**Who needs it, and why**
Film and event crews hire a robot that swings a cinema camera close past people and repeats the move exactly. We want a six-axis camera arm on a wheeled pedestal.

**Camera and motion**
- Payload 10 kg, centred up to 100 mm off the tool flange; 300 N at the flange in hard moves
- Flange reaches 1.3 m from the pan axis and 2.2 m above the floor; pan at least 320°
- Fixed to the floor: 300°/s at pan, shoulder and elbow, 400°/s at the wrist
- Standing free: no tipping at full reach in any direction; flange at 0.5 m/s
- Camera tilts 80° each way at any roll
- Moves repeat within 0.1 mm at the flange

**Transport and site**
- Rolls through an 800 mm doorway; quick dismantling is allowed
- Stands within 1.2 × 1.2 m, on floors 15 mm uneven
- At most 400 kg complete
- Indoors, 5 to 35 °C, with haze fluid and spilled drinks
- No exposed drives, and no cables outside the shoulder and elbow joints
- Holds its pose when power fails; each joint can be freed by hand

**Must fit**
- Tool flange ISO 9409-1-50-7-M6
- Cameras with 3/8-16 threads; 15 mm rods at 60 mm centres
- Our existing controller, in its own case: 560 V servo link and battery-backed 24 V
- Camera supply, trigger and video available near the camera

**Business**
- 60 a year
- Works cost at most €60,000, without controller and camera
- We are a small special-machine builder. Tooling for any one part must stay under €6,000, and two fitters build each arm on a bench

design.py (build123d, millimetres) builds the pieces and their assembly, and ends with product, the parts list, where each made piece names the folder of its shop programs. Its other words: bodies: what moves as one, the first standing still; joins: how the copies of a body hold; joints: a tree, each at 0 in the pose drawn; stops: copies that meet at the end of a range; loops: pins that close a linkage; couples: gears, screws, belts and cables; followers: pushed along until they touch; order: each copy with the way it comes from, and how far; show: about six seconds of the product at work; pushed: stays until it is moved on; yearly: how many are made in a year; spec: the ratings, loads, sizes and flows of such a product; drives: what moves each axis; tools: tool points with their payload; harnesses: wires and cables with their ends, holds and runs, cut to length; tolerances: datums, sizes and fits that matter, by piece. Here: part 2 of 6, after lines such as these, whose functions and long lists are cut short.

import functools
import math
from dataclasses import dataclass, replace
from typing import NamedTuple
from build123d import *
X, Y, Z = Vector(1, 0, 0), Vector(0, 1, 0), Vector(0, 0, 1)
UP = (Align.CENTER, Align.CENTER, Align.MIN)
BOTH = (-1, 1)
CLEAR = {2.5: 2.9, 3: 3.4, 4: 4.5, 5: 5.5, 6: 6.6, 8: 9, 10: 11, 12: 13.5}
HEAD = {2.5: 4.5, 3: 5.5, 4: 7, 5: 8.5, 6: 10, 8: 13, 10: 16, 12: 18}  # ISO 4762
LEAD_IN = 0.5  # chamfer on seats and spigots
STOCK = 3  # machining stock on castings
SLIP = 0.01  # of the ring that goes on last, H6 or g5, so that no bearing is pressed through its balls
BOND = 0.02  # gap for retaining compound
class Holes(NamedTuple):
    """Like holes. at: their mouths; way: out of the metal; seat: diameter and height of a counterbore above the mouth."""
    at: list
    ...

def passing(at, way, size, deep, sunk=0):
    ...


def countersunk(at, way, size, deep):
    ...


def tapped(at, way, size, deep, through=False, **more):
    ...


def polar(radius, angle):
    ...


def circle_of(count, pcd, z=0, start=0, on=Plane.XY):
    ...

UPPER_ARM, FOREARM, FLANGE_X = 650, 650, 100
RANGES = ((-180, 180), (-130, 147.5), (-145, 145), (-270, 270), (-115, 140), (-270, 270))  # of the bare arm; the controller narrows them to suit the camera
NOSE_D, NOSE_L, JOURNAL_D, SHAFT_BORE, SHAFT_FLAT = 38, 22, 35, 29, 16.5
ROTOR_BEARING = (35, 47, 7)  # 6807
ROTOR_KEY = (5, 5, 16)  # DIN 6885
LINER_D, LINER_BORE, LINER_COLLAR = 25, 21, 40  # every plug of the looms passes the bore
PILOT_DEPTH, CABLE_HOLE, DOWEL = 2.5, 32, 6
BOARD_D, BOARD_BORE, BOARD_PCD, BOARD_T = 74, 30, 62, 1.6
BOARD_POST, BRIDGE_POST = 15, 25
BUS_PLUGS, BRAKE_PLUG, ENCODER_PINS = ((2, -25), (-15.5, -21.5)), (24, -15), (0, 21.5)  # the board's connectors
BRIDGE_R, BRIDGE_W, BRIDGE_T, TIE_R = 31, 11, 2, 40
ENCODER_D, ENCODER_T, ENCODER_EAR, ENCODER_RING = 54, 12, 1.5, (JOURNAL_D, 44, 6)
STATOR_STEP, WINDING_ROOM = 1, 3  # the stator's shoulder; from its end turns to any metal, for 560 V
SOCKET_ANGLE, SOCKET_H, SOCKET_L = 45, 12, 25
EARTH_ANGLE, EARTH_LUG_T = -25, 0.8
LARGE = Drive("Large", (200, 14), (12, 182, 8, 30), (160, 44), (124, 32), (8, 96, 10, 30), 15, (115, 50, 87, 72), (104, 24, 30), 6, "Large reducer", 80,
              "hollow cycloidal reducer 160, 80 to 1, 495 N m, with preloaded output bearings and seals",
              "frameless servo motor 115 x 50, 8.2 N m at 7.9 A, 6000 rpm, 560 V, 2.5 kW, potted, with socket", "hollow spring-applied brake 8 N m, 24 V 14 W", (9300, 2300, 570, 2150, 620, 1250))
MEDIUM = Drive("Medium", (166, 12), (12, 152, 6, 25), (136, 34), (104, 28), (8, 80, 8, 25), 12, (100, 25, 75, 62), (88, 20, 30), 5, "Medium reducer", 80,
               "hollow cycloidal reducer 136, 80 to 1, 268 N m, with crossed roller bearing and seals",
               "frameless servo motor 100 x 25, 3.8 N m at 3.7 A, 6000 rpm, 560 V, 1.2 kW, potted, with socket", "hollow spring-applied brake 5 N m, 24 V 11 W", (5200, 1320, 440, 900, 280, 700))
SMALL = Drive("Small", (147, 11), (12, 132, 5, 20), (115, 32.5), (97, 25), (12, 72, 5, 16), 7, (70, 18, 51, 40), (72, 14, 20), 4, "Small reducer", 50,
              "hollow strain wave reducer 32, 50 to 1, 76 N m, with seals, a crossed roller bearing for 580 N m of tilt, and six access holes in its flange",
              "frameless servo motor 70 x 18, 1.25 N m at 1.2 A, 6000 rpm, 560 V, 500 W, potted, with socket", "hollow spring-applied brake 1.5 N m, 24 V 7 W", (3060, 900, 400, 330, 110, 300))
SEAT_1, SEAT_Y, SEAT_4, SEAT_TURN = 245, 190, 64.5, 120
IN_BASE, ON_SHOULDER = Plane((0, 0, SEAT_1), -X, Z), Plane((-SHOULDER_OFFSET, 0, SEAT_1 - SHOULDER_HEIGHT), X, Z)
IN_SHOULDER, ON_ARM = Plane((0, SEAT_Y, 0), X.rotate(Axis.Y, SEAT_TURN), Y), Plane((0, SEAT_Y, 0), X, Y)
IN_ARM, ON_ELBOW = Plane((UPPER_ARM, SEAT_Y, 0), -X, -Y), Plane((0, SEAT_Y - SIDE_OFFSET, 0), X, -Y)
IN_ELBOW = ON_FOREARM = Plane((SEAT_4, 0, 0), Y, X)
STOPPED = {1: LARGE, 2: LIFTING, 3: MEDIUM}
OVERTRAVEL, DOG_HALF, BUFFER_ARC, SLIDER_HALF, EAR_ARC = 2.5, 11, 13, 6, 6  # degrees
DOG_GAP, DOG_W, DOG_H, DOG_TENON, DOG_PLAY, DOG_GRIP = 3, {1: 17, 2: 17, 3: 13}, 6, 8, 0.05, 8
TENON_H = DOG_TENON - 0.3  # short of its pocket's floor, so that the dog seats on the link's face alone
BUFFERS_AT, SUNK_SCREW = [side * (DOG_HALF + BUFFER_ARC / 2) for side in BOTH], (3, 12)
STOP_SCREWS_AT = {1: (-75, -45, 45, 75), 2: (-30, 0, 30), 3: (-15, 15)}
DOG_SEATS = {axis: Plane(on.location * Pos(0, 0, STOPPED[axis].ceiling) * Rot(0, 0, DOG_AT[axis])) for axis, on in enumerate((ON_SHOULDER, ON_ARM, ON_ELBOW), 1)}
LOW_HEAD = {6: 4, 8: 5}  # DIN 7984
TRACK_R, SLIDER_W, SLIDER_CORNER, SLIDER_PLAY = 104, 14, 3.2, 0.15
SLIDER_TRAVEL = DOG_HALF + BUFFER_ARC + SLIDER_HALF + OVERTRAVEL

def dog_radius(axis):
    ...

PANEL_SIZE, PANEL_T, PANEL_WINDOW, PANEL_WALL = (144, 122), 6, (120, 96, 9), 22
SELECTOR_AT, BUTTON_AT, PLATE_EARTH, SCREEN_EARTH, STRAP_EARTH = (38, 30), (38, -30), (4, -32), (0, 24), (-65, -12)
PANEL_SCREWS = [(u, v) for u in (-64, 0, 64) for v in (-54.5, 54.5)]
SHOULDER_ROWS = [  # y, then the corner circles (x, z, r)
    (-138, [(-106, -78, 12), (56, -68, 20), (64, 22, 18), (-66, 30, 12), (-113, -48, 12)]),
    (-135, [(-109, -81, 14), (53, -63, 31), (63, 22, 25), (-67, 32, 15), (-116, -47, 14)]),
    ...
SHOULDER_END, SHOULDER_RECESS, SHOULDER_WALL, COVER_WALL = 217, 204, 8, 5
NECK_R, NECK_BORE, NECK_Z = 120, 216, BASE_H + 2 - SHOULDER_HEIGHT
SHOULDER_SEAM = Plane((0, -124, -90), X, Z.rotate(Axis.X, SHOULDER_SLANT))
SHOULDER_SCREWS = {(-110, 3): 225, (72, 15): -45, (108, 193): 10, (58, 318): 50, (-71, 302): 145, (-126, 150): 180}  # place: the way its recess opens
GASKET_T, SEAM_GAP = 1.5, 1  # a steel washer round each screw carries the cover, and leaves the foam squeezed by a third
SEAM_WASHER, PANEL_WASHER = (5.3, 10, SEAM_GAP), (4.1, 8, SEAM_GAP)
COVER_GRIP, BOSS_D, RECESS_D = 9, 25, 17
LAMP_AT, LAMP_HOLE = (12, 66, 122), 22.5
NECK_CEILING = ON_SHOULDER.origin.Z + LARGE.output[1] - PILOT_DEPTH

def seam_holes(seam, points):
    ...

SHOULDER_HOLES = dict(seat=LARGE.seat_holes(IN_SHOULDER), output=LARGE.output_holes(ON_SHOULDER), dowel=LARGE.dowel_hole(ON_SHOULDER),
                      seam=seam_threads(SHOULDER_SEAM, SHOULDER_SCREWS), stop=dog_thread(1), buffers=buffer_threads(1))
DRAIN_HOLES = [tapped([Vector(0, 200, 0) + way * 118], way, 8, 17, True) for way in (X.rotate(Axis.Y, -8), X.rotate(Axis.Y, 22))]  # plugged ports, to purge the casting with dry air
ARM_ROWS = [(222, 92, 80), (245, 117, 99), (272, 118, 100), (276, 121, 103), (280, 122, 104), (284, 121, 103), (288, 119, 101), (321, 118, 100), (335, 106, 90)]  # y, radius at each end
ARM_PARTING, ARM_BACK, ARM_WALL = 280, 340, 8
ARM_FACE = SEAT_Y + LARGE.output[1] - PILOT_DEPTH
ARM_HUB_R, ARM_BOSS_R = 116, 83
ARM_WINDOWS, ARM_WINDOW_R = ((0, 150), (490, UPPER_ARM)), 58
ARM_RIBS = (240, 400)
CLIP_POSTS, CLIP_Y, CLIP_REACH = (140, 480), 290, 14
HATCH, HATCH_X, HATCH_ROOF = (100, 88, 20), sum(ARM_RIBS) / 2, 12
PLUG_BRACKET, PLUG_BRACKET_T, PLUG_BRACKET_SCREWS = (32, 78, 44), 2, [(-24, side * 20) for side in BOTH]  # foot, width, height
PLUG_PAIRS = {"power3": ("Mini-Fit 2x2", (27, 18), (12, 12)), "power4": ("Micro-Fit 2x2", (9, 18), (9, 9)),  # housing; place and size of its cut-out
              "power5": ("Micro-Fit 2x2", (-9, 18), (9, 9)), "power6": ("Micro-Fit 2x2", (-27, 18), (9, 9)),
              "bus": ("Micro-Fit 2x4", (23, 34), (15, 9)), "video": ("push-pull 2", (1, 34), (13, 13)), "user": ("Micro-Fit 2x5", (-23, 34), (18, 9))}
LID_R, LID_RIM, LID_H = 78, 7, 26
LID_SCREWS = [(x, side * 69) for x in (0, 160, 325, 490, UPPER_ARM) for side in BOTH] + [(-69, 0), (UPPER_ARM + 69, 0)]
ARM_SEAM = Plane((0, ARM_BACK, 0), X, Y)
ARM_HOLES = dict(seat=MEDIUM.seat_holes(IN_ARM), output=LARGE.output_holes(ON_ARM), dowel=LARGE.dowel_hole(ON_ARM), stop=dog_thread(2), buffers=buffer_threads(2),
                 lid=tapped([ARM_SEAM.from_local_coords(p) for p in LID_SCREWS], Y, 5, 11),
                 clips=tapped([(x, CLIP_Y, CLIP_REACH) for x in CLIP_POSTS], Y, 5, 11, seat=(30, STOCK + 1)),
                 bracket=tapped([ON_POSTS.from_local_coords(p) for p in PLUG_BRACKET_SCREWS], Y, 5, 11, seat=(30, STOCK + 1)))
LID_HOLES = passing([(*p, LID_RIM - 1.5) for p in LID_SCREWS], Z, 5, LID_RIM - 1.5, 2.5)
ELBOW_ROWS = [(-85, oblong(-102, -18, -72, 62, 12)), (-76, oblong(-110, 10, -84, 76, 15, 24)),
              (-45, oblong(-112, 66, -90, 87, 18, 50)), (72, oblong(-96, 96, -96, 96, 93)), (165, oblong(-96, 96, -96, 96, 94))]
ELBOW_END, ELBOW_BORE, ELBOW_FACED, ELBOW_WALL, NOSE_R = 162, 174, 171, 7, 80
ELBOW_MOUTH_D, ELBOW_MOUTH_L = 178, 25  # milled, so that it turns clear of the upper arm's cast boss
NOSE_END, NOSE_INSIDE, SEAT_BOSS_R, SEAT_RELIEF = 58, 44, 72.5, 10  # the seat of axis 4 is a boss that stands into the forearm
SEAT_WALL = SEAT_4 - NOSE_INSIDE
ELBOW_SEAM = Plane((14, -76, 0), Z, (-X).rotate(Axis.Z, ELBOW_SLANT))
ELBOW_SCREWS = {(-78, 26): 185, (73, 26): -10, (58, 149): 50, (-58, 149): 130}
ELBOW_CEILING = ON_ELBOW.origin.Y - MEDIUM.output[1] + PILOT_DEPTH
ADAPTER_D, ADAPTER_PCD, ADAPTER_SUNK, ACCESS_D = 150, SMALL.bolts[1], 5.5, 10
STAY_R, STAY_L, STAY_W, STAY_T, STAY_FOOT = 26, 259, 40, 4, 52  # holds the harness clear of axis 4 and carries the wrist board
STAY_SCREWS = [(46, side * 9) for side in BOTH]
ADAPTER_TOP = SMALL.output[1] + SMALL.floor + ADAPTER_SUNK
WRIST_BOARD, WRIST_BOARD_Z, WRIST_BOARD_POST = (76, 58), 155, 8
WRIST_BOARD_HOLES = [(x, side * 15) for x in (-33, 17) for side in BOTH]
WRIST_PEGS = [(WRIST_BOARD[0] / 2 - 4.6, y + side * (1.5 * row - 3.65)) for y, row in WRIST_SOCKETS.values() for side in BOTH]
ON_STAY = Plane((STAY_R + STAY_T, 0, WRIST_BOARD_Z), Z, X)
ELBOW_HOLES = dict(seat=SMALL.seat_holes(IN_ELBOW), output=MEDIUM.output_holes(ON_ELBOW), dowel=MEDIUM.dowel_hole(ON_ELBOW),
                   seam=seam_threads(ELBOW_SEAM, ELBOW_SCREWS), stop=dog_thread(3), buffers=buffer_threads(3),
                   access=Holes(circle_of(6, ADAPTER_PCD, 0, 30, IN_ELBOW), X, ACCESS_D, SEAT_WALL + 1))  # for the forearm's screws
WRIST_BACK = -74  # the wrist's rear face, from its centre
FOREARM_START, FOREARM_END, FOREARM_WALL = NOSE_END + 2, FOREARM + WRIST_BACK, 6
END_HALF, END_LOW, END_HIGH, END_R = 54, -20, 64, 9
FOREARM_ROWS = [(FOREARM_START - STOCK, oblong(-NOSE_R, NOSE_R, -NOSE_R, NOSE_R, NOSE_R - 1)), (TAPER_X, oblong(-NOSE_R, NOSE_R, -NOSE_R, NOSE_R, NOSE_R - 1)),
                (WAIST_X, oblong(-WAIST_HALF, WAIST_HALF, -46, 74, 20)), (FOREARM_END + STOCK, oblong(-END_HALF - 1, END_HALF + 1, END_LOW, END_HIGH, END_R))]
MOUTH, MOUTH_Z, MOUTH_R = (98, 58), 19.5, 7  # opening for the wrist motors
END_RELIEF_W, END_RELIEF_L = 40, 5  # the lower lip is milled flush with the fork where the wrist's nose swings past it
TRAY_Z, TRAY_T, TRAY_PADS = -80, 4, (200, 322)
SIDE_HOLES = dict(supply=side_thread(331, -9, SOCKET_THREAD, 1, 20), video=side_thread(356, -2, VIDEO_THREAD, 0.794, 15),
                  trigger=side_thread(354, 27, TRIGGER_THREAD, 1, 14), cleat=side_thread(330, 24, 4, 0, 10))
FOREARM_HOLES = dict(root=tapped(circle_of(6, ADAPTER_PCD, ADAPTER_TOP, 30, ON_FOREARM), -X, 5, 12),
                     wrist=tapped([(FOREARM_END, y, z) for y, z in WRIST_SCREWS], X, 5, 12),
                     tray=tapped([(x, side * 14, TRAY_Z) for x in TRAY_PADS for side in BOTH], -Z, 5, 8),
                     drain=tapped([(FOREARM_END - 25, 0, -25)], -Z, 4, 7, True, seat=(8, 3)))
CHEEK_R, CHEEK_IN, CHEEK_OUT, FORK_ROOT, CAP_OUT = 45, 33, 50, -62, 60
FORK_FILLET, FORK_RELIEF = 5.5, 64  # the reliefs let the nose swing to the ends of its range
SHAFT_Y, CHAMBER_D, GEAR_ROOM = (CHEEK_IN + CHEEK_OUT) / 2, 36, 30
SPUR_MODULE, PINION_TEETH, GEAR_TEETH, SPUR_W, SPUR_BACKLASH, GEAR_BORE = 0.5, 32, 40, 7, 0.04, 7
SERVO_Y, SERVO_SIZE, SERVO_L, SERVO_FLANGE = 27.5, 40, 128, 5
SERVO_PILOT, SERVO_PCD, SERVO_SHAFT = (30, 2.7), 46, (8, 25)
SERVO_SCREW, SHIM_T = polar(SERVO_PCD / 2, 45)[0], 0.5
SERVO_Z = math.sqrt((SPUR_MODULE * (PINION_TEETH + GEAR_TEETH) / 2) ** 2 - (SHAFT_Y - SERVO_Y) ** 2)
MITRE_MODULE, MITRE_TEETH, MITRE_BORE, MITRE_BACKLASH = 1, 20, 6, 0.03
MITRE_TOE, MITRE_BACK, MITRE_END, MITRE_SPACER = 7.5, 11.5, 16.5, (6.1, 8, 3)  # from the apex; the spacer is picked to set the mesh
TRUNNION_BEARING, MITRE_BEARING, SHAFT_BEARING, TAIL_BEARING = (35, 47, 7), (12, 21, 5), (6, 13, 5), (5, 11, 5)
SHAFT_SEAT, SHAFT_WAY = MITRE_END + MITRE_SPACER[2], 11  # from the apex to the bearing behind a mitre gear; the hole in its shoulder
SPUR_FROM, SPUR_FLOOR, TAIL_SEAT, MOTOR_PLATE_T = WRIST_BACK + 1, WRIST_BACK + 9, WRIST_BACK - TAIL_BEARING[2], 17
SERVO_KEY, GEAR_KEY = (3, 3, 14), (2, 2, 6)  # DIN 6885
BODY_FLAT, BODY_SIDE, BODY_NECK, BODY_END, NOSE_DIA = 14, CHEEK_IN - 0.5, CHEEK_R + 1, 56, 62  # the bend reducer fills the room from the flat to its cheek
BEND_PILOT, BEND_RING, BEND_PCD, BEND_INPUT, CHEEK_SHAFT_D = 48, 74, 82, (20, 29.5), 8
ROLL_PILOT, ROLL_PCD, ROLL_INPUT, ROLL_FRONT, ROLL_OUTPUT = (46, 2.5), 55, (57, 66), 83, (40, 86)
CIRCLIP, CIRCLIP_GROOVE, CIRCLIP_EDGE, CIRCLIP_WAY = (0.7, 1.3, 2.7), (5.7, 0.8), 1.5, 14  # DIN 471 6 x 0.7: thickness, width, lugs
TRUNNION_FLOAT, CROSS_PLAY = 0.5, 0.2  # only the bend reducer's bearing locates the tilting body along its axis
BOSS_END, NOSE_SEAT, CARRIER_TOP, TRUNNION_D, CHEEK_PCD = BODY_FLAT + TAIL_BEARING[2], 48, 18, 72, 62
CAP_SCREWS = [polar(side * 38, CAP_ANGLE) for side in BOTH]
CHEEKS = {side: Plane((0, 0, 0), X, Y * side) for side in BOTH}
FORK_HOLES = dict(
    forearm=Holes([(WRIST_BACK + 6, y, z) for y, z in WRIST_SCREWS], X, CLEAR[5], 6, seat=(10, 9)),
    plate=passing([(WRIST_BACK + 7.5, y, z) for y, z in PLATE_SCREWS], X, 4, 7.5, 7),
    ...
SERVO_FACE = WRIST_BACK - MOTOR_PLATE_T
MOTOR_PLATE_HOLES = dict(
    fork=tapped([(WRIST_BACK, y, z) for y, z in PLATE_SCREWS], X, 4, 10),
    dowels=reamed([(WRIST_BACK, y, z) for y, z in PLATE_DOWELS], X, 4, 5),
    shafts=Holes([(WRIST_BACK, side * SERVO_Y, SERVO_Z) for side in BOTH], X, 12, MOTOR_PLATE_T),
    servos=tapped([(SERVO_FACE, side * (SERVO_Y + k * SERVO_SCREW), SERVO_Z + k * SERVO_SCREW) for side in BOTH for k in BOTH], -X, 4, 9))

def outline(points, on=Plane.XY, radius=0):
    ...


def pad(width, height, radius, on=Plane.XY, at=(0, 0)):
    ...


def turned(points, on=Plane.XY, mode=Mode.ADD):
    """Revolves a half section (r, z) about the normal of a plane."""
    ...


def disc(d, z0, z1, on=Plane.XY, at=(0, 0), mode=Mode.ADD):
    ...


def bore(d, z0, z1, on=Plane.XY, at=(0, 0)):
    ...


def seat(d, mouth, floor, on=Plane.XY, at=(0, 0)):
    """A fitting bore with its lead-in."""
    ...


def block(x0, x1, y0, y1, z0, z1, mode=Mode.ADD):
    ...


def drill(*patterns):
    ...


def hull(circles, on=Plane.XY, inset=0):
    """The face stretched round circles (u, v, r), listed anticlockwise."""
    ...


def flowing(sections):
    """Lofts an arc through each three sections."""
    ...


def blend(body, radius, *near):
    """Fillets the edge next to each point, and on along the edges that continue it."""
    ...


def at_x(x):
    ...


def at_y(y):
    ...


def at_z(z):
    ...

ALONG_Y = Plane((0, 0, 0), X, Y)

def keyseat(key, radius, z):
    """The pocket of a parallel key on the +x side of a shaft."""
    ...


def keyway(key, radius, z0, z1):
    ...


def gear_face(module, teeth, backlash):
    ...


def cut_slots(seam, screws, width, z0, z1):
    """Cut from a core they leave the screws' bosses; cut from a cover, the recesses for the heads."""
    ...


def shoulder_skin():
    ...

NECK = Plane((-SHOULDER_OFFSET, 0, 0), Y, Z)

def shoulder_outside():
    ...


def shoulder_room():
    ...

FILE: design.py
def output_seat(axis, on):
    """The pilot that centres a link on a reducer's output, the pocket of its stop dog, and the way for the harness."""
    drive = STOPPED[axis]
    extrude(DOG_POCKETS[axis], DOG_TENON + STOCK, dir=-on.z_dir, mode=Mode.SUBTRACT)
    seat(drive.output[0], drive.output[1] - PILOT_DEPTH, drive.output[1], on)
    bore(CABLE_HOLE, drive.output[1], drive.output[1] + drive.floor + 4, on)


def make_shoulder():
    with BuildPart() as shoulder:
        add(shoulder_outside())
        add(shoulder_room(), mode=Mode.SUBTRACT)
        split(bisect_by=SHOULDER_SEAM, keep=Keep.BOTTOM)
        block(-200, 200, -200, SHOULDER_END, NECK_Z, 200, Mode.INTERSECT)
        bore(SHOULDER_RECESS, SEAT_Y, SHOULDER_END, ALONG_Y)
        seat(LARGE.body[0], 0, -26, IN_SHOULDER)
        bore(NECK_BORE - 10, NECK_CEILING - 5, NECK_CEILING, NECK)
        output_seat(1, ON_SHOULDER)
        drill(*SHOULDER_HOLES.values(), *DRAIN_HOLES)
    return shoulder.part


@functools.cache
def shoulder_cover_room():
    rows = [(SHOULDER_ROWS[0][0] + COVER_WALL, SHOULDER_ROWS[1][1]), *SHOULDER_ROWS[2:8]]
    sections = [hull(circles, at_y(y), COVER_WALL) for y, circles in rows]
    with BuildPart() as room:
        loft(sections[:2])
        flowing(sections[1:])
        cut_slots(SHOULDER_SEAM, SHOULDER_SCREWS, BOSS_D, -10, 140)
        bore(56, LAMP_AT[2] - 7.5, LAMP_AT[2] + 10, at=LAMP_AT[:2])
    return room.part


LAMP_SEAT = Holes([LAMP_AT], Z, LAMP_HOLE, 8, seat=(46, 10))
LAMP_NUT_SEAT = Holes([Vector(LAMP_AT) - Z * 6], -Z, LAMP_HOLE, 6, seat=(34, 2))


def make_shoulder_cover():
    with BuildPart() as cover:
        add(shoulder_skin())
        add(shoulder_cover_room(), mode=Mode.SUBTRACT)
        split(bisect_by=SHOULDER_SEAM.offset(SEAM_GAP), keep=Keep.TOP)
        cut_slots(SHOULDER_SEAM, SHOULDER_SCREWS, RECESS_D, SEAM_GAP + COVER_GRIP, 140)
        drill(seam_holes(SHOULDER_SEAM, SHOULDER_SCREWS), LAMP_SEAT, LAMP_NUT_SEAT)
    return cover.part


def washer_holes(points, washer=SEAM_WASHER):
    return Holes([(*p, GASKET_T) for p in points], Z, washer[1], GASKET_T)


def make_panel_gasket():
    with BuildPart() as gasket:
        extrude(pad(*PANEL_SIZE, 8), GASKET_T)
        extrude(pad(*PANEL_WINDOW), GASKET_T, mode=Mode.SUBTRACT)
        drill(washer_holes(PANEL_SCREWS, PANEL_WASHER))
        bore(CLEAR[4], 0, GASKET_T, at=STRAP_EARTH)
    return gasket.part


def make_gasket(skin, room, seam, points):
    """Lies flat on z = 0, and follows the rim of the casting."""
    sheet = pad(900, 900, 0, seam)
    rim = max(((sheet & skin) - room).faces(), key=lambda face: face.area)
    with BuildPart() as gasket:
        extrude(seam.to_local_coords(rim), GASKET_T, dir=Z)
        drill(washer_holes(points))
    return gasket.part


def make_shoulder_gasket():
    return make_gasket(shoulder_skin(), shoulder_room(), SHOULDER_SEAM, SHOULDER_SCREWS)


def arm_section(y, near, far, inset=0):
    return hull([(0, 0, near), (UPPER_ARM, 0, far)], at_y(y), inset)


@functools.cache
def upper_arm_outside():
    with BuildPart() as body:
        loft([arm_section(*row) for row in ARM_ROWS], ruled=True)
        loft([arm_section(y, LID_R, LID_R, -wider) for y, wider in ((ARM_BACK - 6, 6.2), (ARM_BACK + STOCK, 6))])  # land of the cover
        turned([(0, ARM_FACE - STOCK), (ARM_HUB_R - 7, ARM_FACE - STOCK), (ARM_HUB_R - 1, ARM_FACE + 5), (ARM_HUB_R, 250), (0, 250)], ALONG_Y)
        turned([(0, STOCK), (ARM_BOSS_R, STOCK), (ARM_BOSS_R + 1, -25), (93, -25), (96, -29), (97, -58), (0, -58)], IN_ARM)
        blend(body, 6, (UPPER_ARM, SEAT_Y + 25, ARM_BOSS_R + 1))
        blend(body, 2, (UPPER_ARM / 2, ARM_ROWS[-1][0], LID_R + 6))
    return body.part


@functools.cache
def upper_arm_room():
    floor, roof = ARM_ROWS[0][0] + ARM_WALL, ARM_BACK - HATCH_ROOF
    with BuildPart() as room:
        loft([arm_section(floor, 89, 77), arm_section(249, 109, 91), arm_section(317, 110, 92), arm_section(roof, 99, 82)], ruled=True)
        bore(150, floor - 1, ARM_FACE + PILOT_DEPTH + LARGE.floor + 2, ALONG_Y)
        turned([(0, 0), (26, 0), (24, 15), (10, 26), (0, 26)], Plane(DOG_SEATS[2].location * Pos(dog_radius(2), 0)), Mode.SUBTRACT)  # boss behind the stop dog
        for x in ARM_RIBS:
            block(x - 4, x + 4, floor - 1, ARM_BACK, -130, 130, Mode.SUBTRACT)
            extrude(pad(66, 130, 25, at_x(x - 5), (ARM_PARTING + 4, 0)), 10, dir=X)
        for x, _, z in ARM_HOLES["clips"].at + ARM_HOLES["bracket"].at:
            turned([(0, floor - 1), (13, floor - 1), (8, CLIP_Y + STOCK), (0, CLIP_Y + STOCK)], Plane((x, 0, z), X, Y), Mode.SUBTRACT)
        for at in LID_SCREWS:  # bosses keep the cover's threads blind
            turned([(0, -18), (7, -18), (9, -11), (0, -11)], Plane(ARM_SEAM.location * Pos(*at)), Mode.SUBTRACT)
        for ends in ARM_WINDOWS:
            extrude(hull([(x, 0, ARM_WINDOW_R) for x in ends], at_y(roof - 1)), 14 + STOCK, dir=Y)
        disc(MEDIUM.body[0] - 2 * STOCK, STOCK + 1, -50, IN_ARM)
        disc(CABLE_HOLE - 2 * STOCK, ARM_FACE - STOCK - 1, 250, ALONG_Y)
    return room.part


def arm_hatch():
    return pad(*HATCH, at_y(ARM_BACK - HATCH_ROOF - 1), (HATCH_X, 0))


def make_upper_arm():
    with BuildPart() as arm:
        add(upper_arm_outside())
        add(upper_arm_room(), mode=Mode.SUBTRACT)
        block(-200, 900, SEAT_Y, ARM_BACK, -200, 200, Mode.INTERSECT)
        bore(2 * ARM_HUB_R + 10, SEAT_Y, ARM_FACE, ALONG_Y)
        output_seat(2, ON_ARM)
        seat(MEDIUM.body[0], 0, -42, IN_ARM)
        extrude(arm_hatch(), HATCH_ROOF + 1, dir=Y, mode=Mode.SUBTRACT)
        drill(*ARM_HOLES.values())
    return arm.part


def make_plug_bracket():
    """The receptacles latch into its cut-outs."""
    (foot, width, height), t = PLUG_BRACKET, PLUG_BRACKET_T
    with BuildPart() as bracket:
        block(-foot, 0, -width / 2, width / 2, 0, t)
        block(-t, 0, -width / 2, width / 2, 0, height)
        for inside in (0, t):
            fillet(bracket.edges().filter_by(Axis.Y).sort_by_distance((-inside, 0, inside))[0], 2 * t - inside)
        for _, at, size in PLUG_PAIRS.values():
            extrude(pad(*size, 0, Plane.YZ, at), t, dir=-X, mode=Mode.SUBTRACT)
        drill(passing([(*p, t) for p in PLUG_BRACKET_SCREWS], Z, 5, t))
    return bracket.part


def lid_section(z, radius):
    return hull([(0, 0, radius), (UPPER_ARM, 0, radius)], at_z(z))


@functools.cache
def arm_cover_outside():
    with BuildPart() as cover:
        loft([lid_section(*row) for row in ((-STOCK, LID_R), (LID_RIM, LID_R - 1))], ruled=True)
        loft([lid_section(*row) for row in ((LID_RIM - 1, 62), (LID_H - 5, 57), (LID_H, 48))], ruled=True)
        blend(cover, 8, (UPPER_ARM / 2, 57, LID_H - 5), (UPPER_ARM / 2, 48, LID_H))
    return cover.part


@functools.cache
def arm_cover_room():
    with BuildPart() as room:
        loft([lid_section(*row) for row in ((-STOCK - 20, 57), (-STOCK, 58), (LID_H - 8, 52), (LID_H - COVER_WALL, 46))], ruled=True)
    return room.part


def make_arm_cover():
    with BuildPart() as cover:
        add(arm_cover_outside())
        add(arm_cover_room(), mode=Mode.SUBTRACT)
        split(bisect_by=Plane.XY, keep=Keep.TOP)
        drill(LID_HOLES)
    return cover.part


def make_arm_gasket():
    with BuildPart() as gasket:
        extrude(lid_section(0, LID_R), GASKET_T)
        extrude(lid_section(0, ARM_WINDOW_R + 1), GASKET_T, mode=Mode.SUBTRACT)
        drill(washer_holes(LID_SCREWS))
    return gasket.part


@functools.cache
def elbow_skin():
    with BuildPart() as body:
        loft([hull(circles, at_y(y)) for y, circles in ELBOW_ROWS], ruled=True)
    return body.part


@functools.cache
def elbow_outside():
    with BuildPart() as body:
        add(elbow_skin())
        turned([(0, 14), (NOSE_R - 8, 14), (NOSE_R, 22), (NOSE_R, SEAT_4 + STOCK), (0, SEAT_4 + STOCK)], Plane.YZ)
        blend(body, 6, *((NOSE_END - 10, -5, side * NOSE_R) for side in BOTH))
    return body.part


@functools.cache
def elbow_room():
    floor, wall = ELBOW_CEILING - PILOT_DEPTH - MEDIUM.floor - 2, NOSE_INSIDE
    with BuildPart() as room:
        loft([hull(circles, at_y(min(y, floor)), ELBOW_WALL) for y, circles in ELBOW_ROWS[1:]], ruled=True)
        block(wall, 120, -100, NOSE_R + 10, -120, 120, Mode.SUBTRACT)
        turned([(0, 10), (NOSE_R - 14, 10), (NOSE_R - 7, 26), (NOSE_R - 7, wall), (0, wall)], Plane.YZ)
        cut_slots(ELBOW_SEAM, ELBOW_SCREWS, BOSS_D, -18, 10)
        disc(SMALL.body[0] - 2 * STOCK, wall - 1, SEAT_4 + STOCK + 1, Plane.YZ)
        disc(2 * NOSE_R + 1, SEAT_4 + STOCK, 100, Plane.YZ)
        disc(ELBOW_BORE, ELBOW_CEILING + STOCK, ELBOW_END + STOCK + 1, ALONG_Y)
        disc(CABLE_HOLE - 2 * STOCK, floor - 1, ELBOW_END, ALONG_Y)
    return room.part


def make_elbow():
    with BuildPart() as elbow:
        add(elbow_outside())
        add(elbow_room(), mode=Mode.SUBTRACT)
        split(bisect_by=ELBOW_SEAM, keep=Keep.BOTTOM)
        bore(300, ELBOW_END, ELBOW_END + 10, ALONG_Y)
        bore(2 * NOSE_R + 6, SEAT_4, 110, Plane.YZ)
        turned([(SEAT_BOSS_R, NOSE_END), (SEAT_BOSS_R + SEAT_RELIEF, NOSE_END), (SEAT_BOSS_R + SEAT_RELIEF, 110), (SEAT_BOSS_R, 110)], Plane.YZ, Mode.SUBTRACT)
        seat(SMALL.body[0], 0, -SEAT_WALL - 1, IN_ELBOW)
        bore(ELBOW_MOUTH_D, ELBOW_END - ELBOW_MOUTH_L, ELBOW_END, ALONG_Y)
        bore(ELBOW_FACED, ELBOW_CEILING, ELBOW_CEILING + 5, ALONG_Y)
        output_seat(3, ON_ELBOW)
        drill(*ELBOW_HOLES.values())
    return elbow.part


@functools.cache
def elbow_cover_room():
    rows = [(ELBOW_ROWS[0][0] + COVER_WALL, ELBOW_ROWS[0][1]), (ELBOW_ROWS[1][0] + 4, ELBOW_ROWS[1][1]), *ELBOW_ROWS[2:]]
    with BuildPart() as room:
        loft([hull(circles, at_y(y), COVER_WALL) for y, circles in rows], ruled=True)
        cut_slots(ELBOW_SEAM, ELBOW_SCREWS, BOSS_D, -10, 140)
    return room.part


def make_elbow_cover():
    with BuildPart() as cover:
        add(elbow_skin())
        add(elbow_cover_room(), mode=Mode.SUBTRACT)
        split(bisect_by=ELBOW_SEAM.offset(SEAM_GAP), keep=Keep.TOP)
        cut_slots(ELBOW_SEAM, ELBOW_SCREWS, RECESS_D, SEAM_GAP + COVER_GRIP, 140)
        drill(seam_holes(ELBOW_SEAM, ELBOW_SCREWS))
    return cover.part


def make_elbow_gasket():
    return make_gasket(elbow_skin(), elbow_cover_room(), ELBOW_SEAM, ELBOW_SCREWS)


ADAPTER_SECTION = [(CABLE_HOLE / 2, SMALL.output[1]), (SMALL.output[0] / 2, SMALL.output[1]), (SMALL.output[0] / 2, SMALL.output[1] - PILOT_DEPTH, LEAD_IN),
                   (ADAPTER_D / 2 - 0.07, SMALL.output[1] - PILOT_DEPTH, LEAD_IN), (ADAPTER_D / 2 - 0.07, ADAPTER_TOP, 1), (CABLE_HOLE / 2, ADAPTER_TOP, 2)]
ADAPTER_HOLES = dict(output=SMALL.output_holes(Plane.XY)._replace(seat=(HEAD[5] + 1, ADAPTER_SUNK)), dowel=SMALL.dowel_hole(Plane.XY)._replace(deep=6.3, lead=0.7),
                     forearm=passing(circle_of(6, ADAPTER_PCD, SMALL.output[1] - PILOT_DEPTH, 30), -Z, 5, ADAPTER_TOP - SMALL.ceiling),
                     stay=tapped([(*p, ADAPTER_TOP) for p in STAY_SCREWS], Z, 4, 7.5),
                     earth=tapped([(*polar(47, -50), ADAPTER_TOP)], Z, 4, 7.5))


def make_turned(section, *holes):
    with BuildPart() as piece:
        turned(section)
        drill(*holes)
    return piece.part


def make_forearm_adapter():
    return make_turned(ADAPTER_SECTION, *ADAPTER_HOLES.values())


STAY_THREADS = tapped([ON_STAY.from_local_coords(p) for p in WRIST_BOARD_HOLES], X, 3, STAY_T, True)


def make_harness_stay():
    with BuildPart() as stay:
        block(STAY_R, STAY_FOOT, -STAY_W / 2, STAY_W / 2, 0, STAY_T)
        block(STAY_R, STAY_R + STAY_T, -STAY_W / 2, STAY_W / 2, 0, STAY_L)
        for inside in (0, STAY_T):
            fillet(stay.edges().filter_by(Axis.Y).sort_by_distance((STAY_R + inside, 0, inside))[0], 2 * STAY_T - inside)
        for side in BOTH:  # neck for the ties
            block(STAY_R, STAY_FOOT, side * 8, side * STAY_W, STAY_L - 26, STAY_L - 6, Mode.SUBTRACT)
        drill(passing([(*p, STAY_T) for p in STAY_SCREWS], Z, 4, STAY_T), STAY_THREADS)
    return stay.part


@functools.cache
def forearm_outside():
    with BuildPart() as body:
        loft([hull(circles, at_x(x)) for x, circles in FOREARM_ROWS], ruled=True)
        for x in TRAY_PADS:
            loft([pad(18, 46, 6, at_z(TRAY_Z - STOCK), (x, 0)), pad(24, 52, 9, at_z(-50), (x, 0))])
        blend(body, 5, *((x + 10, 12, z) for x, z in zip(TRAY_PADS, (-70, -59))))
    return body.part


@functools.cache
def forearm_room():
    ring, lip = SEAT_4 + ADAPTER_TOP, FOREARM_END - 18
    with BuildPart() as room:
        loft([hull(circles, at_x(x), FOREARM_WALL) for x, circles in FOREARM_ROWS[1:]], ruled=True)
        split(bisect_by=at_x(lip), keep=Keep.BOTTOM)
        split(bisect_by=at_x(ring + 20), keep=Keep.TOP)
        extrude(pad(MOUTH[0] - 2 * STOCK, MOUTH[1] - 2 * STOCK, MOUTH_R, at_x(lip - 1), (0, MOUTH_Z)), 20 + STOCK, dir=X)
        disc(ADAPTER_PCD - 16, ring - 5, ring + 22, Plane.YZ)
        disc(ADAPTER_D - 2 * STOCK, FOREARM_START - STOCK - 1, ring - STOCK, Plane.YZ)
    return room.part


def end_relief():
    return pad(END_RELIEF_W, 16, 7, at_x(FOREARM_END - END_RELIEF_L), (0, END_LOW - 8))


def make_forearm():
    with BuildPart() as forearm:
        add(forearm_outside())
        add(forearm_room(), mode=Mode.SUBTRACT)
        block(FOREARM_START, FOREARM_END, -100, 100, -100, 100, Mode.INTERSECT)
        seat(ADAPTER_D, FOREARM_START, SEAT_4 + ADAPTER_TOP, Plane.YZ)
        extrude(pad(*MOUTH, MOUTH_R, at_x(FOREARM_END), (0, MOUTH_Z)), 20, dir=-X, mode=Mode.SUBTRACT)
        extrude(end_relief(), END_RELIEF_L, dir=X, mode=Mode.SUBTRACT)
        for x in TRAY_PADS:
            block(x - 15, x + 15, -30, 30, TRAY_Z - 5, TRAY_Z, Mode.SUBTRACT)
        drill(*FOREARM_HOLES.values(), *SIDE_HOLES.values())
    return forearm.part

# ================================================================ end stops, in their module's coordinates
def sector(inner, outer, half, z, corner=0):
    arcs = [Edge.make_three_point_arc(polar(r, -half), (r, 0), polar(r, half)) for r in (inner, outer)]
    face = Face(Wire([*arcs, *(Edge.make_line(arcs[0] @ k, arcs[1] @ k) for k in (0, 1))]))
    return at_z(z) * (face.fillet_2d(corner, face.vertices()) if corner else face)


def stop_outline(axis, z, half=None, wider=0):
    d = STOPPED[axis]
    return sector(d.body[0] / 2 + 0.5 - wider, (TRACK_R if axis == 1 else d.flange[0] / 2) + wider, half or max(STOP_SCREWS_AT[axis]) + EAR_ARC, z)


def ear_top(axis):
    """The dog passes 1 over it."""
    return STOPPED[axis].ceiling - DOG_H - 1


def lug_top(axis):
    return STOPPED[axis].ceiling - 0.5


def lug_outline(axis, wider=0):
    start, finish = RANGES[axis - 1]
    return stop_outline(axis, ear_top(axis), (360 - finish + start) / 2 - OVERTRAVEL - DOG_HALF - BUFFER_ARC, wider)


def stop_holes(axis):
    d = STOPPED[axis]
    seat_z = ear_top(axis) - LOW_HEAD[d.bolts[2]]
    return passing([(*polar(d.bolts[1] / 2, angle), seat_z) for angle in STOP_SCREWS_AT[axis]], Z, d.bolts[2], seat_z - d.flange[1], lug_top(axis) - seat_z)


def slider_outline(z, travel=0, play=0):
    return sector(*(dog_radius(1) + side * (SLIDER_W / 2 + play) for side in BOTH), SLIDER_HALF + travel, z, SLIDER_CORNER)


def make_stop(axis):
    under = STOPPED[axis].flange[1]
    with BuildPart() as stop:
        extrude(stop_outline(axis, under), ear_top(axis) - under, dir=Z)
        if axis == 1:
            extrude(slider_outline(under, SLIDER_TRAVEL, SLIDER_PLAY), ear_top(axis) - under, dir=Z, mode=Mode.SUBTRACT)
        else:
            extrude(lug_outline(axis), lug_top(axis) - ear_top(axis), dir=Z)
        drill(stop_holes(axis))
    return stop.part


def make_stop_slider():
    with BuildPart() as slider:
        extrude(slider_outline(LARGE.flange[1]), lug_top(1) - LARGE.flange[1], dir=Z)
    return slider.part


def dog_outline(axis, z, half=DOG_HALF):
    """Dog and buffers hang from the link's face, z = 0."""
    return sector(*(dog_radius(axis) + side * DOG_W[axis] / 2 for side in BOTH), half, z)


def tenon_outline(axis, z, play=0):
    radius, width = dog_radius(axis), DOG_W[axis] - 0.5 + 2 * play
    half = DOG_HALF - math.degrees(DOG_W[axis] / 2 / radius)
    with BuildSketch() as tenon:
        SlotArc(Edge.make_three_point_arc(polar(radius, -half), (radius, 0), polar(radius, half)), width)
    return at_z(z) * tenon.face()


DOG_POCKETS = {axis: on * tenon_outline(axis, DOG_TENON, DOG_PLAY) for axis, on in DOG_SEATS.items()}


def dog_hole(axis):
    return passing([(dog_radius(axis), 0, DOG_TENON - DOG_GRIP)], -Z, 5, DOG_GRIP, DOG_H + DOG_TENON - DOG_GRIP)


def make_stop_dog(axis):
    tenon = tenon_outline(axis, 0)
    with BuildPart() as dog:
        extrude(dog_outline(axis, 0), DOG_H, dir=-Z)
        extrude(tenon, TENON_H, dir=Z)
        drill(dog_hole(axis))
    return dog.part


def buffer_hole(axis):
    return countersunk([(dog_radius(axis), 0, -DOG_H)], -Z, SUNK_SCREW[0], DOG_H)


def make_stop_buffer(axis):
    with BuildPart() as buffer:
        extrude(dog_outline(axis, 0, BUFFER_ARC / 2), DOG_H, dir=-Z)
        drill(buffer_hole(axis))
    return buffer.part


# ================================================================ drive modules
SOCKET_WAY, EARTH_WAY = X.rotate(Axis.Z, SOCKET_ANGLE), X.rotate(Axis.Z, EARTH_ANGLE)


def motor_housing_section(d):
    rim, stator, bearing = d.body[0] / 2 - 0.5, d.motor[0] / 2 + 0.02, (ROTOR_BEARING[1] + BOND) / 2
    return [(stator, d.back, LEAD_IN), (rim, d.back, LEAD_IN), (rim, d.back - 8, LEAD_IN), (d.case_r, d.back - 8), (d.case_r, d.case_end, LEAD_IN), (bearing - 2, d.case_end, LEAD_IN),
            (bearing - 2, d.bearing_floor), (bearing, d.bearing_floor), (bearing, d.case_floor, LEAD_IN),
            (stator - STATOR_STEP, d.case_floor), (stator - STATOR_STEP, d.stack_end), (stator, d.stack_end)]


def motor_housing_holes(d):
    flat = SOCKET_WAY * d.socket_flat
    return dict(flange=passing(circle_of(4, d.case_pcd, d.back), Z, d.case_bolt, 8),
                brake=tapped(circle_of(3, d.brake[0] - 10, d.case_end), -Z, 4, 11, True),
                leads=Holes([flat + Z * (d.stack_end - 4.5)], SOCKET_WAY, 6, 7),
                socket=tapped([flat + Z * (d.case_end + 5.5)], SOCKET_WAY, 3, 7),
                earth=tapped([EARTH_WAY * d.socket_flat + Z * (d.case_end + 5.5)], EARTH_WAY, 4, 7.5))


def housing_flat(d, way):
    return pad(48, 36, 5.5, Plane(way * d.socket_flat + Z * d.case_end, Z, way))


def make_motor_housing(d):
    with BuildPart() as housing:
        turned(motor_housing_section(d))
        drill(*motor_housing_holes(d).values())
        for way in (SOCKET_WAY, EARTH_WAY):
            extrude(housing_flat(d, way), 3, dir=way, mode=Mode.SUBTRACT)
    return housing.part


def rotor_shaft_section(d):
    hub, tip, hub_end = d.motor[3] / 2 - 0.02, d.input_end + NOSE_L, d.stack_end - 2
    return [(SHAFT_BORE / 2, tip, LEAD_IN), (NOSE_D / 2 - 0.01, tip, 1), (NOSE_D / 2 - 0.01, d.input_end), (hub + 2.5, d.input_end, LEAD_IN), (hub + 2.5, d.rotor_top), (hub, d.rotor_top),
            (hub, hub_end, LEAD_IN), (JOURNAL_D / 2 + 1.5, hub_end), (JOURNAL_D / 2 + 1.5, d.case_floor), (JOURNAL_D / 2 + 0.005, d.case_floor), (JOURNAL_D / 2 + 0.005, d.case_end + 3),
            (JOURNAL_D / 2 - 0.02, d.case_end + 2), (JOURNAL_D / 2 - 0.02, d.shaft_end, LEAD_IN), (SHAFT_BORE / 2, d.shaft_end, LEAD_IN)]


def make_rotor_shaft(d):
    with BuildPart() as shaft:
        turned(rotor_shaft_section(d))
        keyseat(ROTOR_KEY, NOSE_D / 2, d.key_z)
        block(SHAFT_FLAT, JOURNAL_D, -10, 10, d.shaft_end, d.case_end, Mode.SUBTRACT)  # drives the brake's hub
    return shaft.part


def make_cable_liner(d):
    top = d.output[1]
    return make_turned([(LINER_BORE / 2, d.liner_end, 0.5), (LINER_D / 2, d.liner_end), (LINER_D / 2, top - 3), (LINER_COLLAR / 2 - 0.1, top - 3), (LINER_COLLAR / 2 - 0.1, top), (LINER_BORE / 2, top, 2)])


def make_liner_bush():
    """Snaps into the joint board, and keeps the liner's free end off the spinning shaft."""
    inner, neck = LINER_D / 2 + 0.25, BOARD_BORE / 2 - 0.02
    return make_turned([(inner, -1.5), (neck - 0.3, -1.5), (neck + 0.45, -0.3), (neck + 0.45, 0), (neck, 0), (neck, BOARD_T), (neck + 1.3, BOARD_T), (neck + 1.3, BOARD_T + 1.5, 0.5), (inner, BOARD_T + 1.5)])


def make_harness_bridge():
    with BuildPart() as bridge:
        with BuildSketch():
            SlotArc(Edge.make_circle(BRIDGE_R, start_angle=-60, end_angle=60), BRIDGE_W)
            add([pad(14, 7, 0, at=(TIE_R - 2, 0)), pad(3, 11, 1, at=(TIE_R + 5, 0))])  # tongue for the tie
        extrude(amount=BRIDGE_T, dir=Z)
        drill(passing([(*polar(BOARD_PCD / 2, side * 60), BRIDGE_T) for side in BOTH], Z, 3, BRIDGE_T))
    return bridge.part


def make_joint_board():
    with BuildPart() as board:
        disc(BOARD_D, 0, BOARD_T)
        bore(BOARD_BORE, 0, BOARD_T)
        drill(Holes(circle_of(3, BOARD_PCD, BOARD_T, 60), Z, 3.2, BOARD_T))
    return board.part


def make_wrist_board():
    with BuildPart() as board:
        extrude(pad(*WRIST_BOARD, 0), BOARD_T)
        drill(Holes([(*p, BOARD_T) for p in WRIST_BOARD_HOLES], Z, 3.2, BOARD_T), Holes([(*p, BOARD_T) for p in WRIST_PEGS], Z, 3, BOARD_T))
    return board.part


def reducer_threads(d):
    return tapped(circle_of(4, d.case_pcd, d.back), -Z, d.case_bolt, 11)


def make_reducer_housing(d, *access):
    body, top, well = d.body[0] / 2 - 0.06, d.output[1] - 4, d.output[0] / 2 + 0.05
    return make_turned([(24.05, d.back - 3), (d.motor[0] / 2, d.back - 3, LEAD_IN), (d.motor[0] / 2, d.back), (body, d.back, 1), (body, 0), (d.flange[0] / 2, 0, LEAD_IN), (d.flange[0] / 2, d.flange[1], LEAD_IN),
                        (body, d.flange[1]), (body, top, 1), (well, top), (well, 2), (24.05, 2)],
                       passing(d.seat_points(Plane.XY, d.flange[1]), Z, d.bolts[2], d.flange[1]), reducer_threads(d), *access)


FLANGE_ACCESS = Holes(circle_of(6, ADAPTER_PCD, SMALL.flange[1], 30), Z, ACCESS_D, SMALL.flange[1])


def output_threads(d):
    return tapped(d.output_points(Plane.XY, d.output[1]), Z, d.output_bolts[2], d.output_bolts[3] - d.floor + 3)


def make_reducer_output(d):
    rim, top = d.output[0] / 2 - 0.01, d.output[1]
    return make_turned([(24.05, 2.05), (rim, 2.05), (rim, top, LEAD_IN), (LINER_COLLAR / 2, top), (LINER_COLLAR / 2, top - 3), (LINER_D / 2 + 0.1, top - 3), (LINER_D / 2 + 0.1, top - 6), (24.05, top - 6)],
                       output_threads(d), d.dowel_hole(Plane.XY)._replace(way=Z, deep=10))


def make_reducer_input(d):
    with BuildPart() as shaft:
        turned([(NOSE_D / 2, d.input_end, LEAD_IN), (24, d.input_end), (24, d.output[1] - 6.05), (SHAFT_BORE / 2, d.output[1] - 6.05), (SHAFT_BORE / 2, d.input_end + NOSE_L + 1), (NOSE_D / 2, d.input_end + NOSE_L + 1)])
        keyway(ROTOR_KEY, NOSE_D / 2, d.input_end, d.input_end + NOSE_L)
    return shaft.part


def make_stator(d):
    outer, inner, top = d.motor[0] / 2, d.motor[2] / 2, d.rotor_top - 2
    near, far = inner - 0.6 + WINDING_ROOM, outer - STATOR_STEP - WINDING_ROOM
    with BuildPart() as stator:
        turned([(inner, top), (near, top), (near, top + 6, 1), (far, top + 6, 1), (far, top), (outer, top), (outer, d.stack_end),
                (far, d.stack_end), (far, d.stack_end - 6, 1), (near, d.stack_end - 6, 1), (near, d.stack_end), (inner, d.stack_end)])
        with Locations((0, 0, d.stack_end)), PolarLocations(inner, 18):
            Box(2.4, 1.2, d.motor[1], align=UP, mode=Mode.SUBTRACT)  # slot mouths
    return stator.part


def make_rotor(d):
    with BuildPart() as rotor:
        disc(d.motor[2] - 1.2, d.stack_end - 2, d.rotor_top)
        bore(d.motor[3], d.stack_end - 2, d.rotor_top)
        with Locations((0, 0, d.stack_end - 2)), PolarLocations(d.motor[2] / 2, 10):
            Box(6, 1, d.motor[1] + 4, align=UP, mode=Mode.SUBTRACT)  # gaps between the magnets
    return rotor.part


def make_motor_socket():
    """Mini-Fit 2 x 2 receptacle on a foot. The stator's leads come up through its stem; its mouth looks along +x."""
    with BuildPart() as socket:
        block(-4, SOCKET_L, -6, 6, 0, SOCKET_H)
        disc(5.8, -6.2, 0)
        drill(passing([(10, 0, 1.5)], Z, 3, 1.5, SOCKET_H))
    return socket.part


def brake_threads(d):
    return tapped(circle_of(3, BOARD_PCD, d.brake_end, 60), -Z, 3, 6)._replace(through=True)


def make_brake_body(d):
    rim, lining = d.brake[0] / 2, d.brake[0] / 2 - 9
    return make_turned([(21, d.case_end), (rim, d.case_end), (rim, d.brake_end, 1), (21, d.brake_end), (21, d.case_end - 6.1), (lining, d.case_end - 6.1), (lining, d.case_end - 2.9), (21, d.case_end - 2.9)],
                       passing(circle_of(3, d.brake[0] - 10, d.brake_end), -Z, 4, d.brake[1]), brake_threads(d))


def make_brake_disc(d):
    with BuildPart() as rotor:
        disc(d.brake[0] - 19, d.case_end - 6, d.case_end - 3)
        disc(41, d.brake_end - 1, d.case_end)
        bore(JOURNAL_D, d.brake_end - 1, d.case_end)
        block(SHAFT_FLAT + 0.02, 18.5, -7, 7, d.brake_end - 1, d.case_end)
    return rotor.part


def make_encoder_head():
    """Its ears lie under the board's standoffs, and its pins go into the board."""
    with BuildPart() as head:
        disc(ENCODER_D, -ENCODER_T, 0)
        for x, y, _ in circle_of(3, BOARD_PCD, 0, 60):
            extrude(hull([(0, 0, 4), (x, y, 4)]), ENCODER_EAR, dir=-Z)
            bore(3.2, -ENCODER_EAR, 0, at=(x, y))
        bore(ENCODER_RING[1] + 1, -ENCODER_RING[2] - 1.5, 0)
        bore(BOARD_BORE, -ENCODER_T, 0)
        extrude(pad(12, 2, 0, at_z(-ENCODER_T), (ENCODER_PINS[0], -ENCODER_PINS[1])), BOARD_POST + ENCODER_EAR - ENCODER_T, dir=-Z)
    return head.part


def make_ring(inside, outside, width):
    return make_turned([(inside / 2, 0), (outside / 2, 0), (outside / 2, width), (inside / 2, width)])


# ================================================================ wrist
def spur_pocket(side):
    """Room for one spur pair and its grease."""
    return hull([(side * SHAFT_Y, 0, 11), (side * SERVO_Y, SERVO_Z, 9.5)], at_x(WRIST_BACK))


def fork_gap(root, z, corner=FORK_FILLET, length=116):
    return pad(length, 2 * CHEEK_IN, corner, at_z(z), (root + length / 2, 0))


def fork_side(y):
    with BuildSketch() as view:
        add(hull([(0, 0, CHEEK_R), (FORK_ROOT + 2, END_HIGH - 20, 20)]) & pad(-2 * WRIST_BACK, 100, 0, at=(0, 50)))
        Circle(CHEEK_R)
        add(outline([(WRIST_BACK, END_LOW), (0, END_LOW), (0, 20), (FORK_ROOT + 2, END_HIGH), (WRIST_BACK, END_HIGH)]))
        fillet(view.vertices().sort_by_distance((-CHEEK_R, END_LOW, 0))[0], 11)
    return at_y(y) * view.face()


def nose_at(angle):
    return Plane((0, 0, 0), Y, X.rotate(Axis.Y, angle))


def make_wrist_fork():
    side_view = fork_side(-CHEEK_OUT)
    with BuildPart() as fork:
        extrude(side_view, 2 * CHEEK_OUT, dir=Y)
        extrude(fork_gap(FORK_ROOT, 0), 80, both=True, mode=Mode.SUBTRACT)
        split(bisect_by=at_x(FORK_ROOT), keep=Keep.TOP)
        extrude(pad(2 * END_HALF, END_HIGH - END_LOW, END_R, at_x(WRIST_BACK), (0, (END_HIGH + END_LOW) / 2)), FORK_ROOT - WRIST_BACK, dir=X)
        for angle in RANGES[4]:
            bore(FORK_RELIEF, CHEEK_R, FLANGE_X, nose_at(angle))
        for side, cheek in CHEEKS.items():
            seat(CHAMBER_D, CHEEK_OUT, CHEEK_IN, cheek)
            extrude(spur_pocket(side), SPUR_FLOOR - WRIST_BACK, dir=X, mode=Mode.SUBTRACT)
        drill(*FORK_HOLES.values())
    return fork.part


O_RING, CAP_GROOVE = (40, 1.5), (2, 1.15)  # bore, cord; width, depth. It seals on the face, so that the cap lifts off freely
CAP_SPIGOT, CAP_SEAT, CAP_FLOOR = CHEEK_OUT - 2, SHAFT_Y + MITRE_BACK, SHAFT_Y + MITRE_END
CAP_SECTION = [(0, CAP_OUT), (CHEEK_R, CAP_OUT, 1.5), (CHEEK_R, CHEEK_OUT, LEAD_IN), (CHAMBER_D / 2 - 0.01, CHEEK_OUT), (CHAMBER_D / 2 - 0.01, CAP_SPIGOT, LEAD_IN), (GEAR_ROOM / 2, CAP_SPIGOT),
               (GEAR_ROOM / 2, CAP_SEAT), ((MITRE_BEARING[1] + SLIP) / 2, CAP_SEAT, 0.3), ((MITRE_BEARING[1] + SLIP) / 2, CAP_FLOOR),
               (MITRE_BEARING[1] / 2 - 1.5, CAP_FLOOR), (MITRE_BEARING[1] / 2 - 1.5, CAP_FLOOR + 0.5), (0, CAP_FLOOR + 0.5)]
CAP_HOLES = passing([(*p, CAP_OUT - 3.5) for p in CAP_SCREWS], Z, 3, CAP_OUT - 3.5 - CHEEK_OUT, 3.5)


def make_wrist_cap():
    inner, outer = ((sum(O_RING) + side * CAP_GROOVE[0]) / 2 for side in BOTH)
    with BuildPart() as cap:
        turned(CAP_SECTION)
        turned([(inner, CHEEK_OUT), (outer, CHEEK_OUT), (outer, CHEEK_OUT + CAP_GROOVE[1]), (inner, CHEEK_OUT + CAP_GROOVE[1])], mode=Mode.SUBTRACT)
        drill(CAP_HOLES)
    return cap.part


def motor_plate_outline(x):
    return pad(MOUTH[0] - 0.1, MOUTH[1] - 0.1, MOUTH_R, at_x(x), (0, MOUTH_Z))


def make_motor_plate():
    with BuildPart() as plate:
        extrude(motor_plate_outline(SERVO_FACE), MOTOR_PLATE_T, dir=X)
        for side in BOTH:
            seat(TAIL_BEARING[1] + SLIP, WRIST_BACK, TAIL_SEAT - SHIM_T, Plane.YZ, (side * SHAFT_Y, 0))
            seat(SERVO_PILOT[0], SERVO_FACE, SERVO_FACE + SERVO_PILOT[1], Plane.YZ, (side * SERVO_Y, SERVO_Z))
        drill(*MOTOR_PLATE_HOLES.values())
    return plate.part


class Shaft(NamedTuple):
    """steps: each diameter and where it ends; keys: the diameter and the middle of each keyseat; groove: where a circlip's groove starts."""
    start: float
    steps: tuple
    keys: tuple
    groove: float = 0

    @property
    def section(self):
        starts = [self.start] + [z for _, z in self.steps]
        side = [((d - BOND) / 2, z) for (d, end), start in zip(self.steps, starts) for z in (start, end)]
        if self.groove:
            rim, floor, far = side[-1][0], CIRCLIP_GROOVE[0] / 2, self.groove + CIRCLIP_GROOVE[1]
            side[-1:-1] = [(rim, self.groove), (floor, self.groove), (floor, far), (rim, far)]
        return [(0, self.start), (*side[0], 0.3), *side[1:-1], (*side[-1], 0.3), (0, starts[-1])]


MITRE_KEY_Z, SHAFT_SHOULDER = (MITRE_TOE + MITRE_END) / 2, SHAFT_SEAT + SHAFT_BEARING[2]
OUTBOARD, OUTBOARD_KEY = ((CHEEK_SHAFT_D, SHAFT_Y + MITRE_TOE), (MITRE_BORE, CAP_FLOOR)), (MITRE_BORE, SHAFT_Y + MITRE_KEY_Z)
SHAFTS = {
    "Drive shaft": Shaft(TAIL_SEAT, ((TAIL_BEARING[0], WRIST_BACK), (GEAR_BORE, SPUR_FROM + SPUR_W), (9, -SHAFT_SHOULDER), (MITRE_BORE, -MITRE_TOE)), ((GEAR_BORE, SPUR_FROM + 3), (MITRE_BORE, -MITRE_KEY_Z))),
    "Bend shaft": Shaft(BODY_FLAT, ((TAIL_BEARING[0], BOSS_END + 0.5), (MITRE_BORE, BEND_INPUT[1]), *OUTBOARD), ((MITRE_BORE, sum(BEND_INPUT) / 2), OUTBOARD_KEY)),
    "Cross shaft": Shaft(MITRE_TOE, ((MITRE_BORE, MITRE_END + CROSS_PLAY), *OUTBOARD), ((MITRE_BORE, MITRE_KEY_Z), OUTBOARD_KEY)),
    "Roll shaft": Shaft(MITRE_TOE, ((MITRE_BORE, SHAFT_SHOULDER), (9, NOSE_SEAT), (MITRE_BORE, ROLL_INPUT[1] + CIRCLIP_GROOVE[1] + CIRCLIP_EDGE)),
                        ((MITRE_BORE, MITRE_KEY_Z), (MITRE_BORE, sum(ROLL_INPUT) / 2)), ROLL_INPUT[1])}


def make_shaft(name):
    with BuildPart() as shaft:
        turned(SHAFTS[name].section)
        for d, z in SHAFTS[name].keys:
            keyseat(GEAR_KEY, d / 2, z)
    return shaft.part


def make_spur(teeth, hole, key):
    with BuildPart() as gear:
        extrude(gear_face(SPUR_MODULE, teeth, SPUR_BACKLASH), SPUR_W, dir=Z)
        bore(hole, 0, SPUR_W)
        keyway(key, hole / 2, 0, SPUR_W)
    return gear.part


SPUR_GEAR, MOTOR_PINION = (GEAR_TEETH, GEAR_BORE, GEAR_KEY), (PINION_TEETH, SERVO_SHAFT[0] + BOND, SERVO_KEY)
SERVO_SOCKETS = dict(motor=("Micro-Fit 2x2", -9, 10), signal=("Micro-Fit 2x4", 8, 16))


def make_wrist_servo():
    with BuildPart() as servo:
        for z0, z1, corner in ((0, -SERVO_FLANGE, 5), (-SERVO_FLANGE, -96, 9), (-96, -SERVO_L, 6)):  # flange, motor with brake, encoder
            extrude(pad(SERVO_SIZE, SERVO_SIZE, corner, at_z(z1)), z0 - z1, dir=Z)
        for _, x, width in SERVO_SOCKETS.values():
            extrude(pad(9, width, 0, at_z(-SERVO_L), (x, 0)), 6, dir=-Z)
        disc(SERVO_PILOT[0] - 0.02, 0, SERVO_PILOT[1] - 0.2)
        bore(SERVO_SHAFT[0] + 0.1, -30, SERVO_PILOT[1])
        drill(passing([(k * SERVO_SCREW, k * SERVO_SCREW, -SERVO_FLANGE) for k in BOTH], -Z, 4, SERVO_FLANGE, SERVO_L))
    return servo.part


def make_servo_shaft():
    """With its key."""
    radius, tip = SERVO_SHAFT[0] / 2, SERVO_SHAFT[1]
    with BuildPart() as shaft:
        turned([(0, -29.95), (radius, -29.95), (radius, tip, 0.3), (0, tip)])
        block(0, radius + 0.4 * SERVO_KEY[1], -SERVO_KEY[0] / 2, SERVO_KEY[0] / 2, tip - 0.5 - SERVO_KEY[2], tip - 0.5)
    return shaft.part


def body_outline(y, length=BODY_NECK):
    with BuildSketch() as view:
        Circle(CHEEK_R)
        add(pad(length, NOSE_DIA, 0, at=(length / 2, 0)))
        fillet([corner for corner in view.vertices() if 0 < corner.X < CHEEK_R - 1], 11)
    return at_y(y) * view.face()
